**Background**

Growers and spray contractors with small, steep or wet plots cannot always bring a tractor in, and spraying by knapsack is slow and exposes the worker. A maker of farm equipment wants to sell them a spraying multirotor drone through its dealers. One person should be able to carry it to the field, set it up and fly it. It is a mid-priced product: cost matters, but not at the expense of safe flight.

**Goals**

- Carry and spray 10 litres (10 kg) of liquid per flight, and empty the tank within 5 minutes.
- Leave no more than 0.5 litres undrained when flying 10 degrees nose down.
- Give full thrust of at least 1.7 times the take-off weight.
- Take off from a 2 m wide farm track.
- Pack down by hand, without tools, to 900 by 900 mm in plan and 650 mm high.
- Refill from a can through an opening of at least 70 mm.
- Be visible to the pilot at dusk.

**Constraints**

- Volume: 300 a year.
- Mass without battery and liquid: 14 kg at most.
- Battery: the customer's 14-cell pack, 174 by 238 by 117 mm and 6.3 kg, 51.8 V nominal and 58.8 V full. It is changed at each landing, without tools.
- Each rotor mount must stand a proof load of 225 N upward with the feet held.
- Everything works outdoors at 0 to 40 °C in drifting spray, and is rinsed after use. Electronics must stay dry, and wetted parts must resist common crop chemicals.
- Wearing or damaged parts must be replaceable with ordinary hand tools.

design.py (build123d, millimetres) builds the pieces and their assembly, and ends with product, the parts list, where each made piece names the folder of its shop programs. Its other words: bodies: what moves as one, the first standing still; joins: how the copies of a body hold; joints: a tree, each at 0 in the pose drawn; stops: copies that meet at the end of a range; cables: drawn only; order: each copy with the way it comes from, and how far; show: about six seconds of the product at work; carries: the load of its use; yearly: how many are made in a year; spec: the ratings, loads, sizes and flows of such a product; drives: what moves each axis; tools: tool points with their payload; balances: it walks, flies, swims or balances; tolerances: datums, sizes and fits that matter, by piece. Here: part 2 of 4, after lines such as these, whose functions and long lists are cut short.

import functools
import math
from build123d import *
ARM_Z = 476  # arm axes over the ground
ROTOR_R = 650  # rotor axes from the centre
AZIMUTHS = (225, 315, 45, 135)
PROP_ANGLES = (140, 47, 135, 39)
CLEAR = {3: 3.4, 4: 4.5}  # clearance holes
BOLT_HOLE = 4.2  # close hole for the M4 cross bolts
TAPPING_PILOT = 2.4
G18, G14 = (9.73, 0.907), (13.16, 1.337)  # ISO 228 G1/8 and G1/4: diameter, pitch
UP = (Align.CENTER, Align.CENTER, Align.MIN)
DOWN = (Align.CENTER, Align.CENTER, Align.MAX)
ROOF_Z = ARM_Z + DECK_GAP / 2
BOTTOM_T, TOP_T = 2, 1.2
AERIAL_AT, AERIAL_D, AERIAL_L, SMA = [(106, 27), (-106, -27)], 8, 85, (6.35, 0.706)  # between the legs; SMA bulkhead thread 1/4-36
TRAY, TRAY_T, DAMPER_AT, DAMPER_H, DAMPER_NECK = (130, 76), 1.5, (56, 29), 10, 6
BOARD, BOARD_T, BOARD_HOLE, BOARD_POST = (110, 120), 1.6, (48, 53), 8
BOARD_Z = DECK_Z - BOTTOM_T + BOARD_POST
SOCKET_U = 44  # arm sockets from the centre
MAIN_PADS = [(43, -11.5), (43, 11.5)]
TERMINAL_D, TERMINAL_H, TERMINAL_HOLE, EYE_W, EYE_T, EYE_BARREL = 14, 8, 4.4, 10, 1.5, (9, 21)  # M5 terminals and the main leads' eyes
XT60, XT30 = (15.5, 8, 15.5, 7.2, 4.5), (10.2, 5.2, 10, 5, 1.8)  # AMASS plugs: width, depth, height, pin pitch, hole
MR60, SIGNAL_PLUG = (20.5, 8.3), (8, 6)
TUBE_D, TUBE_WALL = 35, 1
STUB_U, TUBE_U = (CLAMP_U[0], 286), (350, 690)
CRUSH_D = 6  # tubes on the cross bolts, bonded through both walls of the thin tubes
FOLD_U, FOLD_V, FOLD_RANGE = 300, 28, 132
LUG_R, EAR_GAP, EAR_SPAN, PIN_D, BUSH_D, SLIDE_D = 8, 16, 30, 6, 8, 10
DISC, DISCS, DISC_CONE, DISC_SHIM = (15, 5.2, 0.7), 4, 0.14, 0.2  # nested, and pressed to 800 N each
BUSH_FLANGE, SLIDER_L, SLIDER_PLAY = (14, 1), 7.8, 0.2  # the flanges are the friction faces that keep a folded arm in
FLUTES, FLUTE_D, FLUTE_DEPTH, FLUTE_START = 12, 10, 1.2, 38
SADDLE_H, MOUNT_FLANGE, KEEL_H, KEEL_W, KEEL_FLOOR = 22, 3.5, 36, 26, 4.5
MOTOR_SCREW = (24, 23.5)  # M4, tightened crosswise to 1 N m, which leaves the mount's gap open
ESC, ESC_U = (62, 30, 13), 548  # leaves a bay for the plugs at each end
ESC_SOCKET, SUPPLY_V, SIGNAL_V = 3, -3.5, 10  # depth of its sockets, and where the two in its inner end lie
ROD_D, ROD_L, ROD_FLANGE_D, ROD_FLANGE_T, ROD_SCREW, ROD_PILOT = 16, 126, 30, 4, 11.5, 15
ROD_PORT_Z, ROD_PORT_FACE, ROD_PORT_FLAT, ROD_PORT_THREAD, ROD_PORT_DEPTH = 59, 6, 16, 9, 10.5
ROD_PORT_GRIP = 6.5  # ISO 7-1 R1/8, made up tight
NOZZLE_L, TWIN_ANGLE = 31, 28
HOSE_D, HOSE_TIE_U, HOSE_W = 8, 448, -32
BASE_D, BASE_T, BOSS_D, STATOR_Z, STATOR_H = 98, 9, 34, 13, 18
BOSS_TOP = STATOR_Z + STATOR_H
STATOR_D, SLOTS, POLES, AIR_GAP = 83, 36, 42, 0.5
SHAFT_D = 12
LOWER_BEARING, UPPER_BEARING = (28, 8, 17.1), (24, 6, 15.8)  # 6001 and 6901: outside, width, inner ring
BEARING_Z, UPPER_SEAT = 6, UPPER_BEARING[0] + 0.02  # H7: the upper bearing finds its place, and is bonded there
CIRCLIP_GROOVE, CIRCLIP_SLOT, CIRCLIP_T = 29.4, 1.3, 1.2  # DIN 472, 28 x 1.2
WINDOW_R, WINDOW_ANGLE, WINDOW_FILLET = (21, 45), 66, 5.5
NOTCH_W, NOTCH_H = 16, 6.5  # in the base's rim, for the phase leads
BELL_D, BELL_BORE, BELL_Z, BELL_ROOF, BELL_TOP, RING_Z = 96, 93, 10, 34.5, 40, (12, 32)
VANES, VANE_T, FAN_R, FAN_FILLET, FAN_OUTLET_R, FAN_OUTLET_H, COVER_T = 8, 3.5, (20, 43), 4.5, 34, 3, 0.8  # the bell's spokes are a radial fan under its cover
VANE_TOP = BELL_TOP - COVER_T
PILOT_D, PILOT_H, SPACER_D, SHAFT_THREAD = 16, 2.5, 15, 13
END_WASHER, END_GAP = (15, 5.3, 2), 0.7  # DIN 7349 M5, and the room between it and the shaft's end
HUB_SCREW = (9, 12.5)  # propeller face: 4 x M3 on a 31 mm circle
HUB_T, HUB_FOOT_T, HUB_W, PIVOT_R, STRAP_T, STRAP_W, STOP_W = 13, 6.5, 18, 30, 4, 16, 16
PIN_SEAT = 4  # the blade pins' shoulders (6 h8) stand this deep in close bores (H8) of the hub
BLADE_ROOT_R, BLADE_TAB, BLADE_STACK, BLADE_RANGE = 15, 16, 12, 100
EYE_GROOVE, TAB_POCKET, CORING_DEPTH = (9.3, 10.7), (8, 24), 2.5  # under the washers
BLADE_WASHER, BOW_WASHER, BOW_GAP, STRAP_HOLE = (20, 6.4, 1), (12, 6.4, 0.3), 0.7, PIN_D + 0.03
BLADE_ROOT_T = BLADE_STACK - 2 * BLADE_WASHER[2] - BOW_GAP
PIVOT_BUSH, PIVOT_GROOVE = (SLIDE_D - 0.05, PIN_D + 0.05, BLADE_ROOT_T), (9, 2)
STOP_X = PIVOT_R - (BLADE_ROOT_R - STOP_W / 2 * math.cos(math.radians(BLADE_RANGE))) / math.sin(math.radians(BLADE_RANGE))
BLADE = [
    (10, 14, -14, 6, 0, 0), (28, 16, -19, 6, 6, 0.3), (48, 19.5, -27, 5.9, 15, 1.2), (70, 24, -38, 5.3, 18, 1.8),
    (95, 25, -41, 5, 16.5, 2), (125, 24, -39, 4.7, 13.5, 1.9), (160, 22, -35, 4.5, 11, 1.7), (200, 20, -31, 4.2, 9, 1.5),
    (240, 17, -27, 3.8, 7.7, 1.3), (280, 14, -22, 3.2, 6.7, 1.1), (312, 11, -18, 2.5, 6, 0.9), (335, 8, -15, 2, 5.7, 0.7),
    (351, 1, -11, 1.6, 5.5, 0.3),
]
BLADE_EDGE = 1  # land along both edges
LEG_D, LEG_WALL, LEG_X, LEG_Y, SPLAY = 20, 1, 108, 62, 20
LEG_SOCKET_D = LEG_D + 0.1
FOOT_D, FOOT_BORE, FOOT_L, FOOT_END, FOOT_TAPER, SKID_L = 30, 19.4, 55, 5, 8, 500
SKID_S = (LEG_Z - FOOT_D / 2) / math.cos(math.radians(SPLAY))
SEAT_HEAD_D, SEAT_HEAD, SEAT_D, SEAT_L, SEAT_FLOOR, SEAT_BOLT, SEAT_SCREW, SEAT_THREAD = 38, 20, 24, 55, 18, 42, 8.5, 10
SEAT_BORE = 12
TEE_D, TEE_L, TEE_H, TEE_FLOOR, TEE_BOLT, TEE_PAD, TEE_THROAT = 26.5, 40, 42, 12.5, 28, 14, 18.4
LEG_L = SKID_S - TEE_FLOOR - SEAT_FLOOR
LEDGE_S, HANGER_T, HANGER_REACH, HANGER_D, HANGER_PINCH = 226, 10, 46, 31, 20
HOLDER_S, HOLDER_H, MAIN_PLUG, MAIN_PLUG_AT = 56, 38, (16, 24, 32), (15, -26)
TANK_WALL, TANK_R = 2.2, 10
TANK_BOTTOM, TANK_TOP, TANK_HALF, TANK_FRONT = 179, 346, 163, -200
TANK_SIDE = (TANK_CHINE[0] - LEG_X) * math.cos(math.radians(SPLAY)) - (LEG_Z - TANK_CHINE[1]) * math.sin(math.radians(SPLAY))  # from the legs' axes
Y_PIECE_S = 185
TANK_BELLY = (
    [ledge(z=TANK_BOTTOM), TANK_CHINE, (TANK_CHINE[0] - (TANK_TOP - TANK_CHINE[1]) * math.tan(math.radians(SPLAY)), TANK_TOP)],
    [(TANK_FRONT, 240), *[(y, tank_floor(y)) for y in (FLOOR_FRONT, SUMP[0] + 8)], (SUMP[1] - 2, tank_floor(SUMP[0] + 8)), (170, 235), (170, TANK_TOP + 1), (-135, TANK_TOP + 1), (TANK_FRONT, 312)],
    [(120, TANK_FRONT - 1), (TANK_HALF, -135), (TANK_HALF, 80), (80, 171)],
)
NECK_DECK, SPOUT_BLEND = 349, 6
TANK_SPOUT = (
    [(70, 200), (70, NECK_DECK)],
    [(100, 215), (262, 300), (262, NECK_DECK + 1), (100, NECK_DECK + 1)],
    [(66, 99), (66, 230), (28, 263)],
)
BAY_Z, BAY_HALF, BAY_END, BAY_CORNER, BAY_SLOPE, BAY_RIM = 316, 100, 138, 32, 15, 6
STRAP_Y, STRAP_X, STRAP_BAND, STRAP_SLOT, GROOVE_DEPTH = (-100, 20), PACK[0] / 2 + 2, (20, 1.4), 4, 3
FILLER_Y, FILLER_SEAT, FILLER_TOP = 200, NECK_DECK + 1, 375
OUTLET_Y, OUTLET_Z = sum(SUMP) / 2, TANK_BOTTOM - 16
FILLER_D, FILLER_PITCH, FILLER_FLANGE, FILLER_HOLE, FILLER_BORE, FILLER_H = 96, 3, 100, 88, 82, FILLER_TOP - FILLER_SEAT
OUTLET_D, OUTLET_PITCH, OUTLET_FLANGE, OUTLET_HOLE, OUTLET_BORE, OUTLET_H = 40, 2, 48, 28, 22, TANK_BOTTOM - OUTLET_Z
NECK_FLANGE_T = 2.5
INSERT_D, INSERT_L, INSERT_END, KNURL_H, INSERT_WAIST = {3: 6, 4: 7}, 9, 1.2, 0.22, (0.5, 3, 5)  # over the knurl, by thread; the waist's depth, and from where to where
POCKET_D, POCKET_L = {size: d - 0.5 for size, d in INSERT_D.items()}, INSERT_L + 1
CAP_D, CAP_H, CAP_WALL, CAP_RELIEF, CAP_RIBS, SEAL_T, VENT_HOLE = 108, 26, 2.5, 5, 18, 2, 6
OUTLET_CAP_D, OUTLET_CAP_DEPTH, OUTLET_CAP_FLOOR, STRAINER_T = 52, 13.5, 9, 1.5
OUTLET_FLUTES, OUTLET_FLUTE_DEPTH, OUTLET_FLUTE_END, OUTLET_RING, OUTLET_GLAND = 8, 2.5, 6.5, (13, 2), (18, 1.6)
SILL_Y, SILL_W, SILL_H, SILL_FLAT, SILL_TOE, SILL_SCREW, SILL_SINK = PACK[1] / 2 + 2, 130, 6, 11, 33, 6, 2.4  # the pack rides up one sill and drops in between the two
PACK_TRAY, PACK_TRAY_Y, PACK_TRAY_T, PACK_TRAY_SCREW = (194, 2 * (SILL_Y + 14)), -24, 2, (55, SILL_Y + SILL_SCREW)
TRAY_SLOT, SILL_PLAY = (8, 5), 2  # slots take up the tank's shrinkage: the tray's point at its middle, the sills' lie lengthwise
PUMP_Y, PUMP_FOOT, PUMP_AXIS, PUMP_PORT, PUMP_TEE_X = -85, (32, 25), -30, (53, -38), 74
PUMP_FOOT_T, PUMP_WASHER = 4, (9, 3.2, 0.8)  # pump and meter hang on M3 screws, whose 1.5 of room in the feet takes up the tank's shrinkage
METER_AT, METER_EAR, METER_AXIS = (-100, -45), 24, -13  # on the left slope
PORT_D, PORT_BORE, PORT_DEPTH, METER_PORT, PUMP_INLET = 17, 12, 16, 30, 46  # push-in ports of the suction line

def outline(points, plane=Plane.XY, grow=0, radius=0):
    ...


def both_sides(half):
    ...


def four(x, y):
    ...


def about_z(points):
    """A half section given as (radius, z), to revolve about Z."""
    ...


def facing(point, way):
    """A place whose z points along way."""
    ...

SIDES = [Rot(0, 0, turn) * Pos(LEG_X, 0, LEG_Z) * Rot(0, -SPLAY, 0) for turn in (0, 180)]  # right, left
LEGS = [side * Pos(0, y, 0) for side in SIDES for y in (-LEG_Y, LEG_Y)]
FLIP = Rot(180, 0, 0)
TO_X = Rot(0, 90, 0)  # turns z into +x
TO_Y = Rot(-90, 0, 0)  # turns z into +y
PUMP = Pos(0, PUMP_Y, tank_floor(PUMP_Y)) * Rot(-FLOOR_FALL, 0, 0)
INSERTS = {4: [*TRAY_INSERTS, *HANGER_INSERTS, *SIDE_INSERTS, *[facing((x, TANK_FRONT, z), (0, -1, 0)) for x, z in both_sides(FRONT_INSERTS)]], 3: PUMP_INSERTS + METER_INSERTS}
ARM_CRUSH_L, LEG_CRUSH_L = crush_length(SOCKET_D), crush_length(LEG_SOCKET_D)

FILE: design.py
# ================================================================ motor and propeller
BASE_UNDERSIDE = [(37, 0), (BASE_D / 2, 4), (BASE_D / 2, BASE_T - 0.5)]
BASE_TOPSIDE = [(BOSS_D / 2 - 0.5, BOSS_TOP), (BOSS_D / 2, BOSS_TOP - 0.5), (BOSS_D / 2, STATOR_Z), (20, STATOR_Z), (20, BASE_T), (BASE_D / 2 - 0.5, BASE_T), (BASE_D / 2, BASE_T - 0.5)]
BASE_BORE = [(LOWER_BEARING[0] / 2 + 0.5, 0), (LOWER_BEARING[0] / 2, 0.5), (LOWER_BEARING[0] / 2, BEARING_Z + LOWER_BEARING[1]),
             (UPPER_SEAT / 2, BEARING_Z + LOWER_BEARING[1]), (UPPER_SEAT / 2, BOSS_TOP - 0.4), (UPPER_SEAT / 2 + 0.4, BOSS_TOP)]


def base_window():
    tip = Vector(BASE_D, 0).rotate(Axis.Z, WINDOW_ANGLE / 2)
    with BuildSketch() as window:
        Circle(WINDOW_R[1])
        Circle(WINDOW_R[0], mode=Mode.SUBTRACT)
        Polygon((0, 0), (tip.X, -tip.Y), (tip.X, tip.Y), align=None, mode=Mode.INTERSECT)
        fillet([v for v in window.vertices() if abs(v.Y) > 1], WINDOW_FILLET)
    return window.sketch


def make_motor_base():
    with BuildPart() as base:
        revolve(about_z([*BASE_UNDERSIDE[:-1], *reversed(BASE_TOPSIDE), *reversed(BASE_BORE)]), Axis.Z)
        with Locations((0, 0, BEARING_Z)):
            Cylinder(CIRCLIP_GROOVE / 2, CIRCLIP_SLOT, align=DOWN, mode=Mode.SUBTRACT)
        for turn in range(0, 360, 90):
            extrude(Rot(0, 0, turn) * base_window(), BASE_T, mode=Mode.SUBTRACT)
        with Locations((-BASE_D / 2, 0)):
            Box(BASE_D / 2 - WINDOW_R[0], NOTCH_W, NOTCH_H, align=UP, mode=Mode.SUBTRACT)
        with Locations(*four(*MOTOR_SCREW)):
            Cylinder(2, BASE_T, align=UP, mode=Mode.SUBTRACT)
    return base.part


BELL_FIT = SHAFT_D - 0.02  # pressed on the shaft, and clamped under its head by the end screw
BELL_OUTSIDE = [(BELL_D / 2, VANE_TOP), (BELL_D / 2, BELL_Z)]
BELL_INSIDE = [(BELL_BORE / 2 + 0.4, BELL_Z), (BELL_BORE / 2, BELL_Z + 0.4), (BELL_BORE / 2, RING_Z[1]), (45, RING_Z[1]), (45, BELL_ROOF),
               (BELL_FIT / 2, BELL_ROOF), (BELL_FIT / 2, VANE_TOP - 0.5), (BELL_FIT / 2 + 0.5, VANE_TOP)]


def fan_passage(inner, outer, corner=0):
    """Between two vanes and two radii, about +x."""
    apex, flank = VANE_T / 2 / math.sin(math.pi / VANES), Vector(BELL_D, 0).rotate(Axis.Z, 180 / VANES)
    with BuildSketch() as passage:
        Circle(outer)
        Circle(inner, mode=Mode.SUBTRACT)
        Polygon((apex, 0), (apex + flank.X, -flank.Y), (apex + flank.X, flank.Y), align=None, mode=Mode.INTERSECT)
        if corner:
            fillet([v for v in passage.vertices() if abs(v.Y) > 1], corner)
    return passage.sketch


def make_motor_bell():
    """Draws air up through the base's windows and the stator, and throws it out under the cover's rim. Balancing putty goes on the ledge over the magnets."""
    with BuildPart() as bell:
        revolve(about_z([*BELL_OUTSIDE, *BELL_INSIDE]), Axis.Z)
        for passage, depth in ((fan_passage(*FAN_R, FAN_FILLET), VANE_TOP - BELL_ROOF), (fan_passage(FAN_OUTLET_R, BELL_D / 2 + 1), FAN_OUTLET_H)):
            with BuildSketch(Plane.XY.offset(VANE_TOP)):
                with PolarLocations(0, VANES):
                    add(passage)
            extrude(amount=-depth, mode=Mode.SUBTRACT)
        with Locations(*[(x, y, BELL_ROOF) for x, y in four(*HUB_SCREW)]):
            Cylinder(1.5, VANE_TOP - BELL_ROOF, align=UP, mode=Mode.SUBTRACT)
    return bell.part


def make_fan_cover():
    """Bonded on the vanes, and clamped under the propeller's hub."""
    with BuildPart() as cover:
        with BuildSketch():
            Circle(BELL_D / 2)
            for d, places in ((PILOT_D + 0.2, [(0, 0)]), (CLEAR[3], four(*HUB_SCREW)), (PIN_D, both_sides([(PIVOT_R, 0)]))):
                with Locations(*places):
                    Circle(d / 2, mode=Mode.SUBTRACT)
        extrude(amount=COVER_T)
    return cover.part


SHAFT_END = BEARING_Z + END_GAP  # short of the bearing's face, so that the end screw clamps the rings
SHAFT_OUTSIDE = [(SHAFT_D / 2 - 0.5, SHAFT_END), (SHAFT_D / 2, SHAFT_END + 0.8), (SHAFT_D / 2, VANE_TOP), (PILOT_D / 2 - 0.02, VANE_TOP),
                 (PILOT_D / 2 - 0.02, BELL_TOP + PILOT_H - 0.4), (PILOT_D / 2 - 0.42, BELL_TOP + PILOT_H)]


def make_motor_shaft():
    with BuildPart() as shaft:
        revolve(about_z([(0, SHAFT_END), *SHAFT_OUTSIDE, (0, BELL_TOP + PILOT_H)]), Axis.Z)
        with Locations((0, 0, SHAFT_END)):
            Cylinder(2.5, SHAFT_THREAD, align=UP, mode=Mode.SUBTRACT)
            Cylinder(2.1, SHAFT_THREAD + 3, align=UP, mode=Mode.SUBTRACT)
    return shaft.part


SPACER_BORE = SHAFT_D + 0.1
BEARING_SPACER_L, BELL_SPACER_L = BOSS_TOP - UPPER_BEARING[1] - BEARING_Z - LOWER_BEARING[1], BELL_ROOF - BOSS_TOP


def ring(outside, bore, length):
    with BuildPart() as sleeve:
        Cylinder(outside / 2, length, align=UP)
        Cylinder(bore / 2, length, align=UP, mode=Mode.SUBTRACT)
    return sleeve.part


def make_bearing_spacer():
    return ring(SPACER_D, SPACER_BORE, BEARING_SPACER_L)


def make_bell_spacer():
    return ring(SPACER_D, SPACER_BORE, BELL_SPACER_L)


def hub_foot():
    with BuildSketch() as foot:
        SlotCenterToCenter(2 * PIVOT_R, HUB_W)
        RectangleRounded(2 * HUB_SCREW[0] + 8, 2 * HUB_SCREW[1] + 8, 4)
        fillet([v for v in foot.vertices() if abs(abs(v.Y) - HUB_W / 2) < 0.01 and abs(v.X) < PIVOT_R - 1], 3.4)
    return foot.sketch


HUB_BORE, HUB_RECESS = 12, PILOT_H + 0.5


def make_propeller_hub():
    with BuildPart() as hub:
        extrude(hub_foot(), HUB_FOOT_T)
        with BuildSketch():
            SlotCenterToCenter(2 * PIVOT_R, HUB_W)
        extrude(amount=HUB_T)
        Box(2 * STOP_X, STOP_W, HUB_T + BLADE_STACK, align=UP)  # stops the blades and carries the strap
        Cylinder(HUB_BORE / 2, HUB_T + BLADE_STACK, align=UP, mode=Mode.SUBTRACT)
        Cylinder(PILOT_D / 2, HUB_RECESS, align=UP, mode=Mode.SUBTRACT)
        with Locations(*four(*HUB_SCREW)):
            Cylinder(CLEAR[3] / 2, HUB_FOOT_T, align=UP, mode=Mode.SUBTRACT)
        with GridLocations(2 * PIVOT_R, 0, 2, 1):
            Cylinder(2.5, HUB_T, align=UP, mode=Mode.SUBTRACT)
            with Locations((0, 0, HUB_T)):
                Cylinder(PIN_D / 2, PIN_SEAT, align=DOWN, mode=Mode.SUBTRACT)
    return hub.part


def make_hub_strap():
    with BuildPart() as strap:
        with BuildSketch() as flat:
            Rectangle(2 * PIVOT_R, STRAP_W)
            with GridLocations(2 * PIVOT_R, 0, 2, 1):
                Circle(10.5)
            fillet([v for v in flat.vertices() if abs(abs(v.Y) - STRAP_W / 2) < 0.01], 8)
            with GridLocations(2 * PIVOT_R, 0, 2, 1):
                Circle(STRAP_HOLE / 2, mode=Mode.SUBTRACT)
        extrude(amount=STRAP_T)
    return strap.part


def make_blade_washer():
    return ring(*BLADE_WASHER)


def pivot_core():
    """The bush before it is bored. Its groove keys it in the blade."""
    with BuildPart() as core:
        Cylinder(PIVOT_BUSH[0] / 2, PIVOT_BUSH[2])
        Cylinder(PIVOT_BUSH[0], PIVOT_GROOVE[1], mode=Mode.SUBTRACT)
        Cylinder(PIVOT_GROOVE[0] / 2, PIVOT_GROOVE[1])
    return core.part


def make_pivot_bush():
    with BuildPart() as bush:
        add(pivot_core())
        Cylinder(PIVOT_BUSH[1] / 2, PIVOT_BUSH[2], mode=Mode.SUBTRACT)
    return bush.part


def aerofoil(x, lead, trail, thickness, pitch, camber):
    def skin(s, side):
        y = lead + (trail - lead) * s
        half = (BLADE_EDGE + (thickness - BLADE_EDGE) * 2.6 * math.sqrt(s) * (1 - s)) / 2
        return y, y * math.tan(math.radians(pitch)) + 4 * camber * s * (1 - s) + side * half

    chord = (0, 0.05, 0.16, 0.33, 0.55, 0.8, 1)
    with BuildSketch(Plane.YZ.offset(x)) as section:
        with BuildLine():
            Spline(*[skin(s, 1) for s in chord])
            Line(skin(1, 1), skin(1, -1))
            Spline(*[skin(s, -1) for s in reversed(chord)])
            Line(skin(0, -1), skin(0, 1))
        make_face()
    return section.sketch


@functools.cache
def make_blade_ccw():
    """Along +x from its pivot, leading edge toward +y."""
    with BuildPart() as blade:
        loft([aerofoil(*row) for row in BLADE])
        with BuildSketch():
            Circle(BLADE_ROOT_R)
            Rectangle(BLADE_TAB, 2 * BLADE_ROOT_R, align=(Align.MIN, Align.CENTER))
        extrude(amount=BLADE_ROOT_T / 2, both=True, taper=1)
        for side in (-1, 1):  # the eye bears the pull, so only a narrow groove parts it into two walls
            with BuildSketch(Plane((0, 0, side * BLADE_ROOT_T / 2), (1, 0, 0), (0, 0, side))):
                Circle(EYE_GROOVE[1])
                with Locations((BLADE_TAB - 2, 0)):
                    RectangleRounded(*TAB_POCKET, 2, align=(Align.MAX, Align.CENTER))
                Circle(EYE_GROOVE[0], mode=Mode.SUBTRACT)
            extrude(amount=-CORING_DEPTH, mode=Mode.SUBTRACT)
        add(pivot_core(), mode=Mode.SUBTRACT)
    return blade.part


def make_blade_cw():
    with BuildPart() as blade:
        mirror(make_blade_ccw(), about=Plane.XZ)
    return blade.part


# ================================================================ landing gear
SEAT_OUTSIDE = [(SEAT_D / 2 - 0.8, -SEAT_L), (SEAT_D / 2, -SEAT_L + 0.8), (SEAT_D / 2, -SEAT_HEAD - 6), (SEAT_HEAD_D / 2, -SEAT_HEAD)]
SEAT_SOCKET = [(LEG_SOCKET_D / 2 + 0.5, -SEAT_L), (LEG_SOCKET_D / 2, -SEAT_L + 0.5), (LEG_SOCKET_D / 2, -SEAT_FLOOR), (SEAT_BORE / 2, -SEAT_FLOOR)]
SEAT_FACE = Rot(0, SPLAY, 0)  # the face that lies under the bottom plate


def make_leg_seat():
    with BuildPart() as seat:
        revolve(about_z([*SEAT_OUTSIDE, (SEAT_HEAD_D / 2, 10), (SEAT_BORE / 2, 10), *reversed(SEAT_SOCKET)]), Axis.Z)
        split(bisect_by=Plane(SEAT_FACE), keep=Keep.BOTTOM)
        with Locations(*[SEAT_FACE * Pos(x, y) for x, y in four(SEAT_SCREW, SEAT_SCREW)]):
            Cylinder(2, SEAT_THREAD, align=DOWN, mode=Mode.SUBTRACT)
            Cylinder(1.65, SEAT_THREAD + 1.5, align=DOWN, mode=Mode.SUBTRACT)
        with Locations((0, 0, -SEAT_BOLT)):
            Cylinder(BOLT_HOLE / 2, SEAT_HEAD_D, rotation=(0, 90, 0), mode=Mode.SUBTRACT)
    return seat.part


LEG_BOLTS = (SEAT_BOLT - SEAT_FLOOR, SKID_S - TEE_BOLT - SEAT_FLOOR)


def make_leg():
    """From its top end down."""
    with BuildPart() as leg:
        Cylinder(LEG_D / 2, LEG_L, align=DOWN)
        Cylinder(LEG_D / 2 - LEG_WALL, LEG_L, align=DOWN, mode=Mode.SUBTRACT)
        with Locations(*[(0, 0, -s) for s in LEG_BOLTS]):
            Cylinder(CRUSH_D / 2, 2 * LEG_D, rotation=(0, 90, 0), mode=Mode.SUBTRACT)
    return leg.part


def make_leg_crush_tube():
    return ring(CRUSH_D, BOLT_HOLE, LEG_CRUSH_L)


def make_skid():
    with BuildPart() as skid:
        Cylinder(LEG_D / 2, SKID_L, rotation=(90, 0, 0))
        Cylinder(LEG_D / 2 - LEG_WALL, SKID_L, rotation=(90, 0, 0), mode=Mode.SUBTRACT)
        with GridLocations(0, 2 * LEG_Y, 1, 2):
            Cylinder(CRUSH_D / 2, 2 * LEG_D, rotation=(0, 90, 0), mode=Mode.SUBTRACT)
    return skid.part


def tee_bores():
    """The skid's bore from both ends and the leg's socket, which opens into it; each with its draft."""
    r, bores = LEG_SOCKET_D / 2, []
    for start, way, length in (((0, 0, 0), (0, 1, 0), TEE_L / 2), ((0, 0, 0), (0, -1, 0), TEE_L / 2), ((0, 0, TEE_FLOOR), (0, 0, 1), TEE_H - TEE_FLOOR)):
        with BuildPart() as bore:
            with Locations(facing(start, way)):
                Cone(r, r + length / 100, length, align=UP)
        bores.append(bore.part)
    with BuildPart() as socket:
        add(bores[2])
        Cone(TEE_THROAT / 2 - 0.15, TEE_THROAT / 2, TEE_FLOOR, align=UP)
        add(bores[:2], mode=Mode.SUBTRACT)
    return [*bores[:2], socket.part]


def make_skid_tee():
    with BuildPart() as tee:
        Cylinder(TEE_D / 2, TEE_L, rotation=(90, 0, 0))
        Cylinder(TEE_D / 2 - 0.3, TEE_H, align=UP)
        with Locations(*[facing((0, 0, z), (x, 0, 0)) for z in (0, TEE_BOLT) for x in (-1, 1)]):
            Cone(6.5, 4.6, TEE_PAD, align=UP)  # flat seats for bolt and nut
        add(tee_bores(), mode=Mode.SUBTRACT)
        with Locations((0, 0, 0), (0, 0, TEE_BOLT)):
            Cylinder(BOLT_HOLE / 2, 2 * TEE_PAD, rotation=(0, 90, 0), mode=Mode.SUBTRACT)
    return tee.part


def make_foot():
    """z = 0 at the floor of its socket, which opens upward."""
    r, bore, top = FOOT_D / 2, FOOT_BORE / 2, FOOT_L - FOOT_END
    with BuildPart() as foot:
        revolve(about_z([(0, -FOOT_END), (r - 4, -FOOT_END), (r, -1), (r, top - FOOT_TAPER), (r - 2.5, top), (bore + 1, top), (bore, top - 1.5), (bore, 0), (0, 0)]), Axis.Z)
    return foot.part


HANGER_EAR, HANGER_SLIT = 7, 2


def hanger_outline():
    with BuildSketch() as flat:
        with Locations((-HANGER_REACH / 2, 0)):
            SlotCenterToCenter(HANGER_REACH, 2 * HANGER_EAR)
        Rectangle(2 * HANGER_EAR, HANGER_PINCH + 4, align=(Align.CENTER, Align.MIN))
        fillet(flat.vertices().sort_by_distance((-HANGER_EAR, HANGER_EAR, 0))[0], 15)
        Circle(HANGER_D / 2)
        fillet([v for v in flat.vertices() if abs(math.hypot(v.X, v.Y) - HANGER_D / 2) < 0.01 and abs(v.Y) > 1], 4.5)
        fillet(flat.vertices().group_by(Axis.Y)[-1], 1)
    return flat.sketch


def make_tank_clamp():
    """Grips a leg; the tank stands on its arm."""
    with BuildPart() as clamp:
        extrude(hanger_outline(), HANGER_T / 2, both=True)
        Cylinder(LEG_D / 2, HANGER_T, mode=Mode.SUBTRACT)
        Box(HANGER_SLIT, HANGER_D, HANGER_T, align=(Align.CENTER, Align.MIN, Align.CENTER), mode=Mode.SUBTRACT)
        with Locations((-HANGER_REACH, 0)):
            Cylinder(CLEAR[4] / 2, HANGER_T, mode=Mode.SUBTRACT)
        with Locations(Pos(0, HANGER_PINCH, 0) * TO_X):
            Cylinder(2, HANGER_D, align=DOWN, mode=Mode.SUBTRACT)
            Cylinder(CLEAR[4] / 2, HANGER_D, align=UP, mode=Mode.SUBTRACT)
    return clamp.part


HOLDER_PINCH, HOLDER_WALL, MAIN_LEAD_Z = (-17, 5.5), 2.5, 8


def make_plug_holder():
    """A slit collar on the leg, with a pocket that holds the main plug facing forward. The leads' eyes pass through its back."""
    x, y = MAIN_PLUG_AT
    with BuildPart() as holder:
        with BuildSketch() as plan:
            Circle(LEG_D / 2 + 3)
            Rectangle(4 - HOLDER_PINCH[0], 2 * HOLDER_PINCH[1], align=(Align.MAX, Align.CENTER))
            with Locations((x, y + 8)):
                RectangleRounded(MAIN_PLUG[0] + 2 * HOLDER_WALL, MAIN_PLUG[1] + 12, 2)
            Circle(LEG_D / 2, mode=Mode.SUBTRACT)
            Rectangle(50, 1.5, align=(Align.MAX, Align.CENTER), mode=Mode.SUBTRACT)
        extrude(amount=HOLDER_H / 2, both=True)
        with Locations((x, y, 0)):
            Box(MAIN_PLUG[0] + 0.2, MAIN_PLUG[1], MAIN_PLUG[2] + 0.2, mode=Mode.SUBTRACT)
        with BuildSketch(Plane.XZ):
            with Locations((x, 0)):
                SlotCenterToCenter(2 * MAIN_LEAD_Z, 7.2, rotation=90)
        extrude(amount=20, both=True, mode=Mode.SUBTRACT)
        with Locations(Pos(x, y) * TO_X):
            Cylinder(CLEAR[3] / 2, MAIN_PLUG[0], align=UP, mode=Mode.SUBTRACT)
        with Locations((HOLDER_PINCH[0], 0, 0)):
            Cylinder(CLEAR[3] / 2, 2 * HOLDER_PINCH[1], rotation=(90, 0, 0), mode=Mode.SUBTRACT)
    return holder.part


# ================================================================ tank (drawn at its height over the ground)
def tank_lobe(views, inset):
    """What the three views have in common, with every edge rounded."""
    front, side, plan = views
    with BuildPart() as lobe:
        extrude(outline(both_sides(front), Plane.XZ, -TANK_R), 400, both=True)
        extrude(outline(side, Plane.YZ, -TANK_R), 400, both=True, mode=Mode.INTERSECT)
        extrude(outline(both_sides(plan), Plane.XY, -TANK_R), 400, both=True, mode=Mode.INTERSECT)
        offset(amount=TANK_R - inset, kind=Kind.ARC)
    return lobe.part


def tank_hollow(y, z, size, corner, slope, height, inset):
    """A recess with sloping walls in the tank's top."""
    grow = inset * math.tan(math.radians(45 - slope / 2))
    with BuildPart() as hollow:
        for rise in (0, height + inset):
            spread = grow + rise * math.tan(math.radians(slope))
            with BuildSketch(Plane.XY.offset(z - inset + rise)):
                with Locations((0, y)):
                    RectangleRounded(size[0] + 2 * spread, size[1] + 2 * spread, corner + spread)
        loft()
    return hollow.part


@functools.cache
def tank_body(inset):
    """The tank's outside (inset 0) or the room in it, before the holes for the necks are cut."""
    seat, bevel = FILLER_FLANGE / 2 - inset, 0.4 * inset
    with BuildPart() as body:
        add(tank_lobe(TANK_BELLY, inset))
        add(tank_lobe(TANK_SPOUT, inset))
        fillet(body.edges(Select.NEW), SPOUT_BLEND + inset)
        add(tank_hollow(BAY_END - 200, BAY_Z, (2 * BAY_HALF, 400), BAY_CORNER, BAY_SLOPE, NECK_DECK + 0.5 - BAY_Z, inset), mode=Mode.SUBTRACT)
        fillet(body.edges(Select.NEW), BAY_RIM - inset)
        for y in STRAP_Y:  # the straps pass under the tray in these grooves
            add(tank_hollow(y, BAY_Z - GROOVE_DEPTH, (2 * STRAP_X + 8, STRAP_BAND[0] + 6), 6, 45, GROOVE_DEPTH + 1, inset), mode=Mode.SUBTRACT)
        for end in (-1, 1):  # the sills' toes dip into these, so that the pack meets no edge
            add(tank_hollow(PACK_TRAY_Y + end * (SILL_Y + SILL_TOE - 2), BAY_Z - GROOVE_DEPTH, (SILL_W + 6, 10), 4, 45, GROOVE_DEPTH + 1, inset), mode=Mode.SUBTRACT)
        with Locations((0, FILLER_Y, FILLER_SEAT - inset)):
            Cylinder(seat, 13, align=DOWN)  # flat seat for the filler neck
        for size, places in INSERTS.items():
            r, foot = POCKET_D[size] / 2 + inset, -POCKET_L - inset
            root, end = [(r + bevel, 1), (r + bevel, 0.3 - inset), (r, -inset - bevel)] if inset else [(r, 1)], INSERT_END + 0.55 * inset
            boss = revolve(about_z([(0, 1), *root, (r, foot + end), (r - end, foot), (0, foot)]), Axis.Z, mode=Mode.PRIVATE)
            add([place * boss for place in places], mode=Mode.SUBTRACT)
    return body.part


def make_tank():
    with BuildPart() as tank:
        add(tank_body(0))
        add(tank_body(TANK_WALL), mode=Mode.SUBTRACT)
        with Locations((0, FILLER_Y, FILLER_SEAT)):
            Cylinder(FILLER_HOLE / 2, 12 * TANK_WALL, mode=Mode.SUBTRACT)
        with Locations((0, OUTLET_Y, TANK_BOTTOM)):
            Cylinder(OUTLET_HOLE / 2, 4 * TANK_WALL, mode=Mode.SUBTRACT)
    return tank.part


def neck_profile(d, pitch, flange, hole, height):
    """From the lip down: thread, relief, flange, and the spigot that locates the neck. z = 0 on the tank's skin."""
    root, relief = d / 2 - 0.7 * pitch, NECK_FLANGE_T + 1.5 * pitch
    return [(d / 2 - pitch / 2, height), (d / 2, height - pitch / 2), (d / 2, relief), (root, relief), (root, NECK_FLANGE_T), (flange / 2, NECK_FLANGE_T),
            (flange / 2, 0), (hole / 2, 0), (hole / 2, 0.5 - TANK_WALL), (hole / 2 - 0.5, -TANK_WALL)]


FILLER_NECK = neck_profile(FILLER_D, FILLER_PITCH, FILLER_FLANGE, FILLER_HOLE, FILLER_H)
OUTLET_NECK = neck_profile(OUTLET_D, OUTLET_PITCH, OUTLET_FLANGE, OUTLET_HOLE, OUTLET_H)


def make_filler_neck():
    with BuildPart() as neck:
        revolve(about_z([*FILLER_NECK, (FILLER_BORE / 2, -TANK_WALL), (FILLER_BORE / 2, FILLER_H)]), Axis.Z)
    return neck.part


def make_outlet_neck():
    with BuildPart() as neck:
        revolve(about_z([*OUTLET_NECK, (OUTLET_BORE / 2, -TANK_WALL), (OUTLET_BORE / 2, OUTLET_H)]), Axis.Z)
    return neck.part


def make_filler_cap():
    """z = 0 at the face that presses the seal."""
    r, rim, wall = FILLER_D / 2, CAP_WALL - CAP_H, CAP_WALL
    with BuildPart() as cap:
        revolve(about_z([(r, rim), (CAP_D / 2, rim), (CAP_D / 2 - 0.1, rim + wall), (r + wall + 0.5, rim + wall), (r + wall, wall - 1.5), (r + wall - 1.5, wall), (17, wall), (14, wall + 4),
                         (VENT_HOLE / 2, wall + 4), (VENT_HOLE / 2, 4), (12.8, 4), (15.8, 0), (r + 0.2, 0), (r + 0.2, -CAP_RELIEF), (r, -CAP_RELIEF)]), Axis.Z)
        with Locations((0, 0, rim + 1)):
            with PolarLocations(r + 3.3, CAP_RIBS):
                Cone(2.3, 1.9, CAP_H - 4, align=UP)  # grip ribs
    return cap.part


def make_filler_seal():
    return ring(FILLER_D - 0.5, FILLER_BORE, SEAL_T)


OUTLET_CAP_OUTSIDE = [(OUTLET_CAP_D / 2 - 0.5, OUTLET_CAP_DEPTH), (OUTLET_CAP_D / 2, OUTLET_CAP_DEPTH - 0.5), (OUTLET_CAP_D / 2, -OUTLET_CAP_FLOOR + 4), (OUTLET_CAP_D / 2 - 4, -OUTLET_CAP_FLOOR)]
OUTLET_RELIEF, OUTLET_FLUTE_R = 4, OUTLET_CAP_D / 2 + FLUTE_D / 2 - OUTLET_FLUTE_DEPTH


def make_outlet_cap():
    """z = 0 at the face that presses the strainer's gasket"""
    with BuildPart() as cap:
        revolve(about_z([*OUTLET_CAP_OUTSIDE, (G14[0] / 2, -OUTLET_CAP_FLOOR), (G14[0] / 2, 0), (OUTLET_D / 2 + 0.3, 0), (OUTLET_D / 2 + 0.3, OUTLET_RELIEF),
                         (OUTLET_D / 2, OUTLET_RELIEF), (OUTLET_D / 2, OUTLET_CAP_DEPTH)]), Axis.Z)
        with Locations((0, 0, -OUTLET_CAP_FLOOR)):
            Cylinder(OUTLET_GLAND[0] / 2, OUTLET_GLAND[1], align=UP, mode=Mode.SUBTRACT)
            with PolarLocations(OUTLET_FLUTE_R, OUTLET_FLUTES):
                Cylinder(FLUTE_D / 2, OUTLET_CAP_FLOOR + OUTLET_FLUTE_END, align=UP, mode=Mode.SUBTRACT)  # for the fingers
    return cap.part


def make_battery_tray():
    with BuildPart() as tray:
        with BuildSketch():
            RectangleRounded(*PACK_TRAY, 14)
            with Locations(*[Pos(x, y) * Rot(0, 0, math.degrees(math.atan2(y, x))) for x, y in four(*PACK_TRAY_SCREW)]):
                SlotOverall(*TRAY_SLOT, mode=Mode.SUBTRACT)
            slot_x = STRAP_X + (STRAP_SLOT - STRAP_BAND[1]) / 2  # the straps lie on the slots' inner edges
            with Locations(*[(x, y - PACK_TRAY_Y) for x in (-slot_x, slot_x) for y in STRAP_Y]):
                SlotCenterToCenter(STRAP_BAND[0] + 1, STRAP_SLOT, rotation=90, mode=Mode.SUBTRACT)
            for side in (-1, 1):
                with Locations((43 * side, 0)):
                    with GridLocations(0, 20, 1, 10):
                        SlotOverall(76, 11, rotation=30 * side, mode=Mode.SUBTRACT)
        extrude(amount=PACK_TRAY_T)
    return tray.part

def make_pack_sill():
    """A ramp toward +y and a stop face at y = 0."""
    edge = PACK_TRAY[1] / 2 - SILL_Y + SILL_PLAY
    with BuildPart() as sill:
        extrude(outline([(0, SILL_H), (0, PACK_TRAY_T), (edge, PACK_TRAY_T), (edge, 0), (SILL_TOE - 9, 0), (SILL_TOE - 6, -2.2), (SILL_TOE, -2.2), (SILL_TOE, -1), (SILL_FLAT, SILL_H)], Plane.YZ),
                SILL_W / 2, both=True)
        for width, depth in ((CLEAR[4], SILL_H), (8.4, SILL_SINK)):  # for shank and head
            with BuildSketch(Plane.XY.offset(SILL_H)):
                with Locations(*both_sides([(PACK_TRAY_SCREW[0], SILL_SCREW)])):
                    SlotCenterToCenter(SILL_PLAY, width)
            extrude(amount=-depth, mode=Mode.SUBTRACT)
    return sill.part


# ================================================================ bought units
def make_stator_core():
    with BuildPart() as core:
        with BuildSketch():
            Circle(STATOR_D / 2)
            with PolarLocations(30, SLOTS):
                Polygon((0, -1.3), (10, -2.1), (10.3, -0.7), (12, -0.7), (12, 0.7), (10.3, 0.7), (10, 2.1), (0, 1.3), align=None, mode=Mode.SUBTRACT)
            with PolarLocations(23, 6):
                Circle(3.5, mode=Mode.SUBTRACT)
            Circle(BOSS_D / 2 + 0.02, mode=Mode.SUBTRACT)
        extrude(amount=STATOR_H)
    return core.part


def make_winding():
    """The coils' heads above and below the core, and their sides in the slots."""
    with BuildPart() as winding:
        with BuildSketch():
            with PolarLocations(30.2, SLOTS):
                Rectangle(9.3, 2.4, align=(Align.MIN, Align.CENTER))
        extrude(amount=STATOR_H)
        for z, way in ((0, -1), (STATOR_H, 1)):
            revolve(about_z([(29, z), (40, z), (39, z + 2.5 * way), (30, z + 2.5 * way)]), Axis.Z)
    return winding.part


def make_magnet_ring():
    with BuildPart() as rotor:
        with BuildSketch():
            Circle(BELL_BORE / 2 - 0.025)
            Circle(44.6, mode=Mode.SUBTRACT)
            with PolarLocations(STATOR_D / 2 + AIR_GAP, POLES):
                Rectangle(3, 5, align=(Align.MIN, Align.CENTER))
        extrude(amount=RING_Z[1] - RING_Z[0])
    return rotor.part


def make_circlip():
    outer = CIRCLIP_GROOVE / 2
    with BuildPart() as clip:
        with BuildSketch():
            Circle(outer)
            with Locations((0, -0.6)):
                Circle(outer - 2.3, mode=Mode.SUBTRACT)
            with Locations((-4.7, -11.3), (4.7, -11.3)):
                Circle(2.1)
                Circle(1, mode=Mode.SUBTRACT)
            Rectangle(5.4, 2 * outer, align=(Align.CENTER, Align.MAX), mode=Mode.SUBTRACT)
        extrude(amount=CIRCLIP_T)
    return clip.part


def make_module(size, sockets=0):
    """A boxed electronic module, with a row of plain sockets in each end."""
    with BuildPart() as module:
        with BuildSketch():
            RectangleRounded(*size[:2], 3)
        extrude(amount=size[2])
        chamfer(module.edges().group_by(Axis.Z)[-1], 1)
        if sockets:
            with Locations((0, 0, size[2] / 2)):
                with GridLocations(8, size[1], sockets, 2):
                    Box(6, 6, 4.5, mode=Mode.SUBTRACT)
    return module.part


def make_speed_controller():
    with BuildPart() as controller:
        add(make_module(ESC))
        for (width, height), end, v in ((XT60[:2], -1, SUPPLY_V), (SIGNAL_PLUG[::-1], -1, SIGNAL_V), (MR60, 1, 0)):
            with Locations((end * ESC[0] / 2, v, ESC[2] / 2)):
                Box(2 * ESC_SOCKET, width, height, mode=Mode.SUBTRACT)
    return controller.part


def make_puck(d, height):
    with BuildPart() as puck:
        Cylinder(d / 2, height, align=UP)
        fillet(puck.edges().group_by(Axis.Z)[-1], 0.4 * height)
    return puck.part


def make_plug(size, height, pins=False):
    """An AMASS housing, keyed by its two bevelled corners."""
    with BuildPart() as plug:
        with BuildSketch() as face:
            Rectangle(*size[:2])
            chamfer(face.vertices().group_by(Axis.X)[0], size[1] / 4)
        extrude(amount=height)
        if pins:
            with GridLocations(size[3], 0, 2, 1):
                Cylinder(size[4] / 2 - 0.1, BOARD_T + 1.4, align=DOWN)
    return plug.part


def make_main_plug():
    with BuildPart() as plug:
        with BuildSketch(Plane.XZ):
            RectangleRounded(MAIN_PLUG[0], MAIN_PLUG[2], 3)
        extrude(amount=MAIN_PLUG[1] / 2, both=True)
        with Locations(*[(0, -MAIN_PLUG[1] / 2, z) for z in (-MAIN_LEAD_Z, MAIN_LEAD_Z)]):
            Cylinder(4, 26, rotation=(90, 0, 0), mode=Mode.SUBTRACT)
        with Locations(TO_X):
            Cylinder(TAPPING_PILOT / 2, MAIN_PLUG[0], mode=Mode.SUBTRACT)  # fixing hole
    return plug.part


def make_main_terminal():
    with BuildPart() as terminal:
        Cylinder(TERMINAL_D / 2, TERMINAL_H, align=UP)
        Cylinder(TERMINAL_HOLE / 2 - 0.1, BOARD_T + 1.4, align=DOWN)
        with Locations((0, 0, TERMINAL_H)):
            Cylinder(2.5, TERMINAL_H - 0.5, align=DOWN, mode=Mode.SUBTRACT)
    return terminal.part


def make_lead_eye():
    """A crimped tube lug; the lead leaves along +x."""
    start, end = EYE_BARREL
    with BuildPart() as eye:
        with BuildSketch():
            Circle(EYE_W / 2)
            Rectangle(start + 1, 7, align=(Align.MIN, Align.CENTER))
            Circle(2.65, mode=Mode.SUBTRACT)
        extrude(amount=EYE_T)
        with Locations(Pos(end, 0, EYE_T / 2) * TO_X):
            Cylinder(4, end - start, align=DOWN)
            Cylinder(3, end - start - 2, align=DOWN, mode=Mode.SUBTRACT)
    return eye.part


def make_aerial():
    """Hangs from z = 0; its bulkhead thread goes up through the plate."""
    with BuildPart() as aerial:
        revolve(about_z([(0, 8), (SMA[0] / 2, 8), (SMA[0] / 2, 0), (5.5, 0), (5.5, -14), (AERIAL_D / 2, -18), (AERIAL_D / 2 - 1, -AERIAL_L), (0, -AERIAL_L)]), Axis.Z)
        fillet(aerial.edges().group_by(Axis.Z)[0], 2)
    return aerial.part


def make_aerial_nut():
    with BuildPart() as nut:
        with BuildSketch():
            RegularPolygon(4.5, 6, major_radius=False)
            Circle(SMA[0] / 2, mode=Mode.SUBTRACT)
        extrude(amount=2.5)
    return nut.part


def make_damper():
    neck, top = DAMPER_NECK / 2, DAMPER_H + TRAY_T
    with BuildPart() as damper:
        revolve(about_z([(1.5, -TOP_T - 1.5), (4, -TOP_T - 1.5), (4.5, -TOP_T), (neck, -TOP_T), (neck, 0), (5, 0), (6.5, 3), (6.5, DAMPER_H - 3), (5, DAMPER_H),
                         (neck, DAMPER_H), (neck, top), (4.5, top), (4, top + 1.5), (1.5, top + 1.5)]), Axis.Z)
    return damper.part


def make_grommet(hole, leads):
    """Split, with a tight hole (x, y, diameter) for each lead. The split is not drawn"""
    with BuildPart() as grommet:
        with Locations((0, 0, 1), (0, 0, -BOTTOM_T - 1)):
            Cylinder(hole / 2 + 2.5, 2)
        fillet(grommet.edges().filter_by(GeomType.CIRCLE), 0.8)
        Cylinder(hole / 2, BOTTOM_T, align=DOWN)
        for x, y, d in leads:
            with Locations((x, y)):
                Cylinder(d / 2, 10, mode=Mode.SUBTRACT)
    return grommet.part


ELBOW_BEND, ELBOW_WAY, ELBOW_L, ELBOW_STUD = 11, Vector(-1, 0, 1).normalized(), 25, 7.5


def make_rod_elbow():
    """Its stud points along +x. The stud's taper is drawn straight"""
    with BuildPart() as elbow:
        with BuildSketch(Plane.YZ):
            RegularPolygon(6, 6, major_radius=False)
        extrude(amount=-4)
        with Locations(TO_X):
            Cylinder(G18[0] / 2, ELBOW_STUD, align=UP)
            Cylinder(5, ELBOW_BEND, align=DOWN)
        with Locations((-ELBOW_BEND, 0, 0)):
            Sphere(6.8)
        with Locations(facing((-ELBOW_BEND, 0, 0), ELBOW_WAY)):
            Cylinder(6.6, ELBOW_L, align=UP)
            Cylinder(2.75, ELBOW_L, align=UP, mode=Mode.SUBTRACT)
            with Locations((0, 0, ELBOW_L)):
                Cylinder(HOSE_D / 2, 18.5, align=DOWN, mode=Mode.SUBTRACT)
        with Locations(Pos(-ELBOW_BEND - 1) * TO_X):
            Cylinder(3, 20, align=UP, mode=Mode.SUBTRACT)
    return elbow.part


SPIGOT_D, SPIGOT_L = 14, 13


def make_nozzle_body():
    with BuildPart() as body:
        Cylinder(G18[0] / 2, 7, align=UP)
        with BuildSketch():
            RegularPolygon(9.5, 6, major_radius=False)
        extrude(amount=-6)
        Cylinder(9, NOZZLE_L, align=DOWN)
        Cylinder(SPIGOT_D / 2, NOZZLE_L + SPIGOT_L, align=DOWN)
        with Locations(facing((0, 0, -17), (-1, 0, 0))):
            Cylinder(7.5, 16, align=UP)  # the anti-drip valve and its cap
            with Locations((0, 0, 14)):
                Cylinder(10.5, 12, align=UP)
                Cylinder(6, 18, align=UP)
        Cylinder(2.5, 100, mode=Mode.SUBTRACT)
    return body.part


def make_nozzle_cap():
    with BuildPart() as cap:
        revolve(about_z([(SPIGOT_D / 2, 0), (12, 0), (13, -2), (13, -15), (10, -23), (5, -23), (4.5, -26), (0.6, -26), (0.6, -23), (2.5, -SPIGOT_L), (SPIGOT_D / 2, -SPIGOT_L)]), Axis.Z)
        extrude(outline([(12, -2), (16, -3), (16, -13), (11, -19)], Plane.XZ), 1.5, both=True)  # grip wings
        mirror(about=Plane.YZ)
        with Locations((0, 0, -26)):
            Box(1.2, 10, 3, mode=Mode.SUBTRACT)  # the fan's slit
    return cap.part


TWIN_PORTS = [Pos(0, 5.5 * side, -SPIGOT_L - 2) * Rot(TWIN_ANGLE * side, 0, 0) * Pos(0, 0, -19) for side in (-1, 1)]


def make_twin_adapter():
    with BuildPart() as twin:
        Cylinder(11.5, SPIGOT_L + 8, align=DOWN)
        with Locations(*TWIN_PORTS):
            Cylinder(8.5, 18, align=UP)
            Cylinder(SPIGOT_D / 2, SPIGOT_L, align=DOWN)
            Cylinder(2, 42, mode=Mode.SUBTRACT)
        Cylinder(SPIGOT_D / 2, SPIGOT_L, align=DOWN, mode=Mode.SUBTRACT)
        Cylinder(5, SPIGOT_L + 3, align=DOWN, mode=Mode.SUBTRACT)
    return twin.part


def make_hose_tie():
    with BuildPart() as tie:
        with BuildSketch(Plane.YZ):
            Circle(TUBE_D / 2 + 1.3)
            with Locations((0, HOSE_W)):
                Circle(HOSE_D / 2 + 1.5)
                Rectangle(5, 16, align=(Align.CENTER, Align.MIN))
                Circle(HOSE_D / 2 + 0.2, mode=Mode.SUBTRACT)
            Circle(TUBE_D / 2, mode=Mode.SUBTRACT)
        extrude(amount=2.4, both=True)
    return tie.part


def make_pump_body():
    """Hangs from z = 0, motor toward -y, inlet toward -x."""
    with BuildPart() as pump:
        with BuildSketch():
            RectangleRounded(2 * PUMP_FOOT[0] + 12, 2 * PUMP_FOOT[1] + 12, 6)
            with Locations(*four(*PUMP_FOOT)):
                Circle(CLEAR[4] / 2, mode=Mode.SUBTRACT)
        extrude(amount=-PUMP_FOOT_T)
        with Locations(Pos(0, -50, PUMP_AXIS) * TO_Y):
            Cylinder(25.5, 66, align=UP)
        chamfer(pump.edges().group_by(Axis.Y)[0], 2.5)
        Box(30, 50, 12, align=DOWN)
        with BuildSketch(Plane.XZ.offset(-16)):
            with Locations((0, PUMP_AXIS - 2)):
                RectangleRounded(50, 54, 9)
        extrude(amount=-57)
        with Locations(Pos(0, *PUMP_PORT) * TO_X):
            Cylinder(8, 64)
            Cylinder(PORT_D / 2, PUMP_INLET, align=DOWN)
            Cylinder(HOSE_D / 2, PUMP_TEE_X - 9, align=UP)
            Cylinder(2.75, 140, mode=Mode.SUBTRACT)
            with Locations((0, 0, -PUMP_INLET)):
                Cylinder(PORT_BORE / 2, PORT_DEPTH, align=UP, mode=Mode.SUBTRACT)
        with Locations(Pos(0, -44, PUMP_AXIS) * TO_Y):
            Cylinder(22, 33, align=UP, mode=Mode.SUBTRACT)
            Cylinder(4.04, 140, mode=Mode.SUBTRACT)
    return pump.part


def make_pump_rotor():
    with BuildPart() as rotor:
        with Locations(Pos(0, -43.9, PUMP_AXIS) * TO_Y):
            Cylinder(21.5, 32.8, align=UP)
        with Locations(Pos(0, -49, PUMP_AXIS) * TO_Y):
            Cylinder(4, 73, align=UP)
    return rotor.part


TEE_WAYS, TEE_REACH = ((-1, 0, 0), (0, -1, 0), (0, 1, 0)), 22


def make_pump_tee():
    with BuildPart() as tee:
        Cylinder(7.5, 2 * TEE_REACH, rotation=(90, 0, 0))
        with Locations(TO_X):
            Cylinder(7.2, TEE_REACH, align=DOWN)
        with Locations(*[facing((0, 0, 0), way) for way in TEE_WAYS]):
            with Locations((0, 0, 9)):
                Cylinder(HOSE_D / 2, TEE_REACH, align=UP, mode=Mode.SUBTRACT)
        Cylinder(3, 2 * TEE_REACH, rotation=(90, 0, 0), mode=Mode.SUBTRACT)
        with Locations(TO_X):
            Cylinder(2.75, TEE_REACH, align=DOWN, mode=Mode.SUBTRACT)
    return tee.part


Y_T, Y_PORT, Y_UP, Y_DOWN = 13, 8, 20, -28


def make_y_piece():
    with BuildPart() as piece:
        extrude(outline(both_sides([(6.5, Y_DOWN), (6.5, -14), (Y_PORT + 6.5, -2), (Y_PORT + 6.5, Y_UP)]), Plane.YZ, radius=2), Y_T / 2, both=True)
        with Locations((0, -Y_PORT, Y_UP), (0, Y_PORT, Y_UP), (0, 0, Y_DOWN)):
            Cylinder(HOSE_D / 2, 26, mode=Mode.SUBTRACT)
        extrude(outline(both_sides([(2, -16), (Y_PORT + 2, -2), (Y_PORT + 2, 8), (Y_PORT - 2, 8), (Y_PORT - 2, -1), (0.5, -7)]), Plane.YZ), 2, both=True, mode=Mode.SUBTRACT)
        Cylinder(2.15, Y_T, rotation=(0, 90, 0), mode=Mode.SUBTRACT)
    return piece.part


def make_flow_meter():
    with BuildPart() as meter:
        with BuildSketch():
            SlotCenterToCenter(2 * METER_EAR, 11)
            with GridLocations(2 * METER_EAR, 0, 2, 1):
                Circle(CLEAR[4] / 2, mode=Mode.SUBTRACT)
        extrude(amount=-PUMP_FOOT_T)
        Cylinder(18, 24, align=DOWN)
        chamfer(meter.edges().group_by(Axis.Z)[0], 2)
        with Locations(Pos(0, 0, METER_AXIS) * TO_Y):
            Cylinder(PORT_D / 2, 2 * METER_PORT)
            Cylinder(3.5, 2 * METER_PORT, mode=Mode.SUBTRACT)
            with Locations((0, 0, -METER_PORT), (0, 0, METER_PORT)):
                Cylinder(PORT_BORE / 2, 2 * PORT_DEPTH, mode=Mode.SUBTRACT)
    return meter.part


OUTLET_ELBOW, OUTLET_STUD = (17.5, 30), 8  # tube axis below the seat, reach


def make_outlet_elbow():
    """Screws upward into z = 0; the hose leaves along +x."""
    drop, reach = OUTLET_ELBOW
    with BuildPart() as elbow:
        Cylinder(G14[0] / 2, OUTLET_STUD, align=UP)
        Cylinder(10.5, 1.5, align=DOWN)  # presses the O-ring
        with BuildSketch():
            RegularPolygon(8, 6, major_radius=False)
        extrude(amount=-5.5)
        Cylinder(7.5, drop, align=DOWN)
        with Locations(Pos(-9, 0, -drop) * TO_X):
            Cylinder(10.5, reach + 9, align=UP)
            with Locations((0, 0, 4)):
                Cylinder(PORT_BORE / 2, reach + 9, align=UP, mode=Mode.SUBTRACT)
        with Locations((0, 0, -drop)):
            Cylinder(4.2, 30, align=UP, mode=Mode.SUBTRACT)
    return elbow.part


def make_strainer():
    with BuildPart() as strainer:
        revolve(about_z([(9, 0), (OUTLET_D / 2 - 0.5, 0), (OUTLET_D / 2 - 0.5, STRAINER_T), (10.5, STRAINER_T), (9, 32), (0, 32), (0, 31), (8, 31)]), Axis.Z)
        with Locations(*[Pos(0, 0, z) * Rot(90, turn, 0) for z in (11, 24) for turn in (0, 90)]):
            Box(6, 9, 30, mode=Mode.SUBTRACT)  # windows of the mesh
    return strainer.part


def make_vent_valve():
    with BuildPart() as valve:
        revolve(about_z([(1.5, -5), (2.4, -5), (4, 0), (VENT_HOLE / 2, 0), (VENT_HOLE / 2, CAP_WALL), (6, CAP_WALL), (5.5, CAP_WALL + 1), (1.5, CAP_WALL + 1)]), Axis.Z)
    return valve.part


def make_battery_strap():
    """z = 0 at the tray's underside.
    The tail that doubles back on it is left out"""
    width, t = STRAP_BAND
    loop = [(-STRAP_X, -t / 2), (STRAP_X, -t / 2), (STRAP_X, 36), (72, 54), (35, 40), (0, 26), (-35, 48), (-74, 64), (-STRAP_X, 40)]
    with BuildPart() as strap:
        for grow, mode in ((t / 2, Mode.ADD), (-t / 2, Mode.SUBTRACT)):
            with BuildSketch(Plane.XZ) as band:
                Polygon(*loop, align=None)
                offset(amount=grow, kind=Kind.INTERSECTION)
                fillet(band.vertices().filter_by(lambda v: v.Y > 10 and abs(v.X) > 10), 11 + grow)
                fillet(band.vertices().filter_by(lambda v: v.Y > 10 and abs(v.X) < 10), 40 - grow)
            extrude(amount=width / 2, both=True, mode=mode)
        with Locations((24, 0, 35.6)):
            Box(12, width + 5, 4, rotation=(0, -22, 0))  # buckle
    return strap.part


# ================================================================ standard parts
def make_screw(d, length, button=False):
    """ISO 4762, or ISO 7380 with a button head."""
    head, high = {3: (5.7, 1.65), 4: (7.6, 2.2), 5: (9.5, 2.75)}[d] if button else {3: (5.5, 3), 4: (7, 4)}[d]
    crown = [(head / 2, 0.15 * high), (0.4 * head, 0.6 * high), (0.26 * head, high)] if button else [(head / 2, 0.9 * high), (0.45 * head, high)]
    with BuildPart() as screw:
        revolve(about_z([(0, -length), (0.38 * d, -length), (d / 2, 0.12 * d - length), (d / 2, 0), (head / 2, 0), *crown, (0, high)]), Axis.Z)
        with BuildSketch(Plane.XY.offset(high)):
            RegularPolygon((0.3 if button else 0.39) * d, 6, major_radius=False)
        extrude(amount=-0.55 * high, mode=Mode.SUBTRACT)
    return screw.part


def make_tapping_screw(length):
    with BuildPart() as screw:
        revolve(about_z([(0, -length), (0.3, -length), (1.45, 2.3 - length), (1.45, 0), (2.75, 0), (2.75, 1.3), (1.8, 2.4), (0, 2.4)]), Axis.Z)
        with Locations(Pos(0, 0, 2.4), Pos(0, 0, 2.4) * Rot(0, 0, 90)):
            Box(3, 0.7, 2.4, mode=Mode.SUBTRACT)
    return screw.part


def make_locknut(d):
    """ISO 10511; the M5 is the lower one of DIN 985."""
    flats, hexagon, high = {3: (5.5, 2.4, 4), 4: (7, 3.2, 5), 5: (8, 3.2, 5)}[d]
    with BuildPart() as nut:
        with BuildSketch():
            RegularPolygon(flats / 2, 6, major_radius=False)
        extrude(amount=hexagon)
        with Locations((0, 0, hexagon)):
            Cone(0.47 * flats, 0.4 * flats, high - hexagon, align=UP)
        Cylinder(d / 2, high, align=UP, mode=Mode.SUBTRACT)
    return nut.part


def make_shoulder_screw(length):
    """ISO 7379, 6 mm shoulder on M5; z = 0 at the shoulder's end."""
    with BuildPart() as screw:
        revolve(about_z([(0, -9.5), (2, -9.5), (2.5, -9), (2.5, -2.4), (1.93, -2.4), (1.93, 0), (PIN_D / 2, 0), (PIN_D / 2, length), (5, length),
                         (5, length + 4.1), (4.6, length + 4.5), (0, length + 4.5)]), Axis.Z)
        with BuildSketch(Plane.XY.offset(length + 4.5)):
            RegularPolygon(1.5, 6, major_radius=False)
        extrude(amount=-2.4, mode=Mode.SUBTRACT)
    return screw.part


def make_threaded_rod(d, length):
    with BuildPart() as rod:
        Cylinder(d / 2, length, align=DOWN)
        chamfer(rod.edges().filter_by(GeomType.CIRCLE), d / 10)
    return rod.part


def make_spring_pin(d, length):
    """ISO 8752, closed up in its hole."""
    with BuildPart() as pin:
        Cylinder(d / 2, length, align=DOWN)
        chamfer(pin.edges().filter_by(GeomType.CIRCLE), 0.75, 0.4)
        Cylinder(0.3 * d, length, align=DOWN, mode=Mode.SUBTRACT)
        Box(0.12 * d, d, length, align=(Align.CENTER, Align.MAX, Align.MAX), mode=Mode.SUBTRACT)
    return pin.part


def make_disc_spring():
    outside, bore, t = DISC
    with BuildPart() as disc:
        revolve(about_z([(outside / 2, 0), (outside / 2, t), (bore / 2, t + DISC_CONE), (bore / 2, DISC_CONE)]), Axis.Z)
    return disc.part


BOW_PRESS = 0.2


def make_bow_washer():
    """A curved spring washer, crown down, drawn a little into what it presses on."""
    outside, bore, t = BOW_WASHER
    sag = BOW_GAP + BOW_PRESS - t
    radius = (outside**2 / 4 + sag**2) / (2 * sag)
    with BuildPart() as washer:
        with Locations((0, 0, radius)):
            Cylinder(radius, outside + 1, rotation=(90, 0, 0))
            Cylinder(radius - t, outside + 1, rotation=(90, 0, 0), mode=Mode.SUBTRACT)
        add(ring(outside, bore, radius / 2), mode=Mode.INTERSECT)
    return washer.part


def make_flanged_bush():
    with BuildPart() as bush:
        revolve(about_z([(PIN_D / 2 + 0.02, -5), (BUSH_D / 2 - 0.3, -5), (BUSH_D / 2, -4.5), (BUSH_D / 2, 0), (BUSH_FLANGE[0] / 2, 0),
                         (BUSH_FLANGE[0] / 2, BUSH_FLANGE[1]), (PIN_D / 2 + 0.02, BUSH_FLANGE[1])]), Axis.Z)
    return bush.part


def make_tank_insert(size):
    """Knurled above and below its waist, in opposite hands. The teeth, which sink into the tank, are not drawn"""
    depth, start, end = INSERT_WAIST
    r, waist = INSERT_D[size] / 2 - KNURL_H, INSERT_D[size] - 2 * depth
    with BuildPart() as insert:
        revolve(about_z([(0, 0), (r, 0), (r, -start), (waist / 2, -start), (waist / 2, -end), (r, -end), (r, INSERT_END - INSERT_L), (r - INSERT_END, -INSERT_L), (0, -INSERT_L)]), Axis.Z)
        Cylinder(size / 2, INSERT_L - 0.8, align=DOWN, mode=Mode.SUBTRACT)
    return insert.part


def make_o_ring(bore, cord):
    with BuildPart() as o_ring:
        Torus((bore + cord) / 2, cord / 2)
    return o_ring.part


# ================================================================ places
ARMS = [Pos(0, 0, ARM_Z) * Rot(0, 0, a) for a in AZIMUTHS]
FOLDS = [arm * Pos(FOLD_U) for arm in ARMS]
TIPS = [arm * Pos(ROTOR_R) for arm in ARMS]
MOTORS = [tip * Pos(0, 0, SADDLE_H) for tip in TIPS]
ROTORS = [Pos(motor.position) * Rot(0, 0, a) for motor, a in zip(MOTORS, PROP_ANGLES)]
PIVOTS = [rotor * Rot(0, 0, a) * Pos(PIVOT_R, 0, BELL_TOP + HUB_T) for rotor in ROTORS for a in (0, 180)]
BLADES = [pivot * Pos(0, 0, BLADE_WASHER[2] + BLADE_ROOT_T / 2) for pivot in PIVOTS]
EARS = [fold * Pos(0, FOLD_V, EAR_GAP / 2) for fold in FOLDS]  # on the upper bushes
HEELS = [fold * Pos(0, FOLD_V, -EAR_SPAN / 2) * FLIP for fold in FOLDS]  # under the lower ears, looking down
ACROSS = Plane.YZ.location  # stands a flat piece across an arm
LAMPS = [arm * Pos(TUBE_U[1]) * ACROSS for arm in ARMS]
RODS = [tip * Pos(0, 0, -KEEL_H) for tip in TIPS]
NOZZLES = [rod * Pos(0, 0, -ROD_L) for rod in RODS]
SPIGOTS = [nozzle * Pos(0, 0, -NOZZLE_L) for nozzle in NOZZLES]
# The front fans stand square to the flight line. A twin's two fans are square to its splay, so they don't meet.
CAPS = [spigot * Rot(0, 0, 90 - a) for spigot, a in zip(SPIGOTS[:2], AZIMUTHS)] + [spigot * port * Rot(0, 0, 90) for spigot in SPIGOTS[2:] for port in TWIN_PORTS]
ELBOWS = [rod * Pos(ROD_PORT_GRIP - ELBOW_STUD - ROD_PORT_FACE, 0, -ROD_PORT_Z) for rod in RODS]
TEES = [leg * Pos(0, 0, -SKID_S) for leg in LEGS]
HANGERS = [leg * Pos(0, 0, -LEDGE_S - HANGER_T / 2) for leg in LEGS]
HOLDER = LEGS[0] * Pos(0, 0, -HOLDER_S - HOLDER_H / 2)
Y_PIECES = [side * Pos(TANK_SIDE + Y_T / 2, 0, -Y_PIECE_S) for side in SIDES]
SILLS = [Pos(0, PACK_TRAY_Y, BAY_Z) * Rot(0, 0, turn) * Pos(0, SILL_Y) for turn in (180, 0)]
PUMP_TEE = PUMP * Pos(PUMP_TEE_X, *PUMP_PORT)
PUMP_PLUG = LEGS[1] * Pos(-2, -18.5, -258)
SEAL_SQUEEZE = 0.3
OUTLET = Pos(0, OUTLET_Y, OUTLET_Z - STRAINER_T + SEAL_SQUEEZE)
OUTLET_TURN = OUTLET * Pos(0, 0, -OUTLET_CAP_FLOOR) * Rot(0, 0, 105)
FILLER = Pos(0, FILLER_Y, FILLER_TOP + SEAL_T - SEAL_SQUEEZE)
BOARD_TOP = BOARD_Z + BOARD_T
ARM_SOCKETS = [Pos(0, 0, BOARD_TOP) * Rot(0, 0, a) * Pos(SOCKET_U) * Rot(0, 0, 90) for a in AZIMUTHS]
TERMINALS = [Pos(x, y, BOARD_TOP) for x, y in MAIN_PADS]
ROOF_TOP = ROOF_Z + TOP_T
ESC_ENDS = (ESC_U - ESC[0] / 2, ESC_U + ESC[0] / 2)
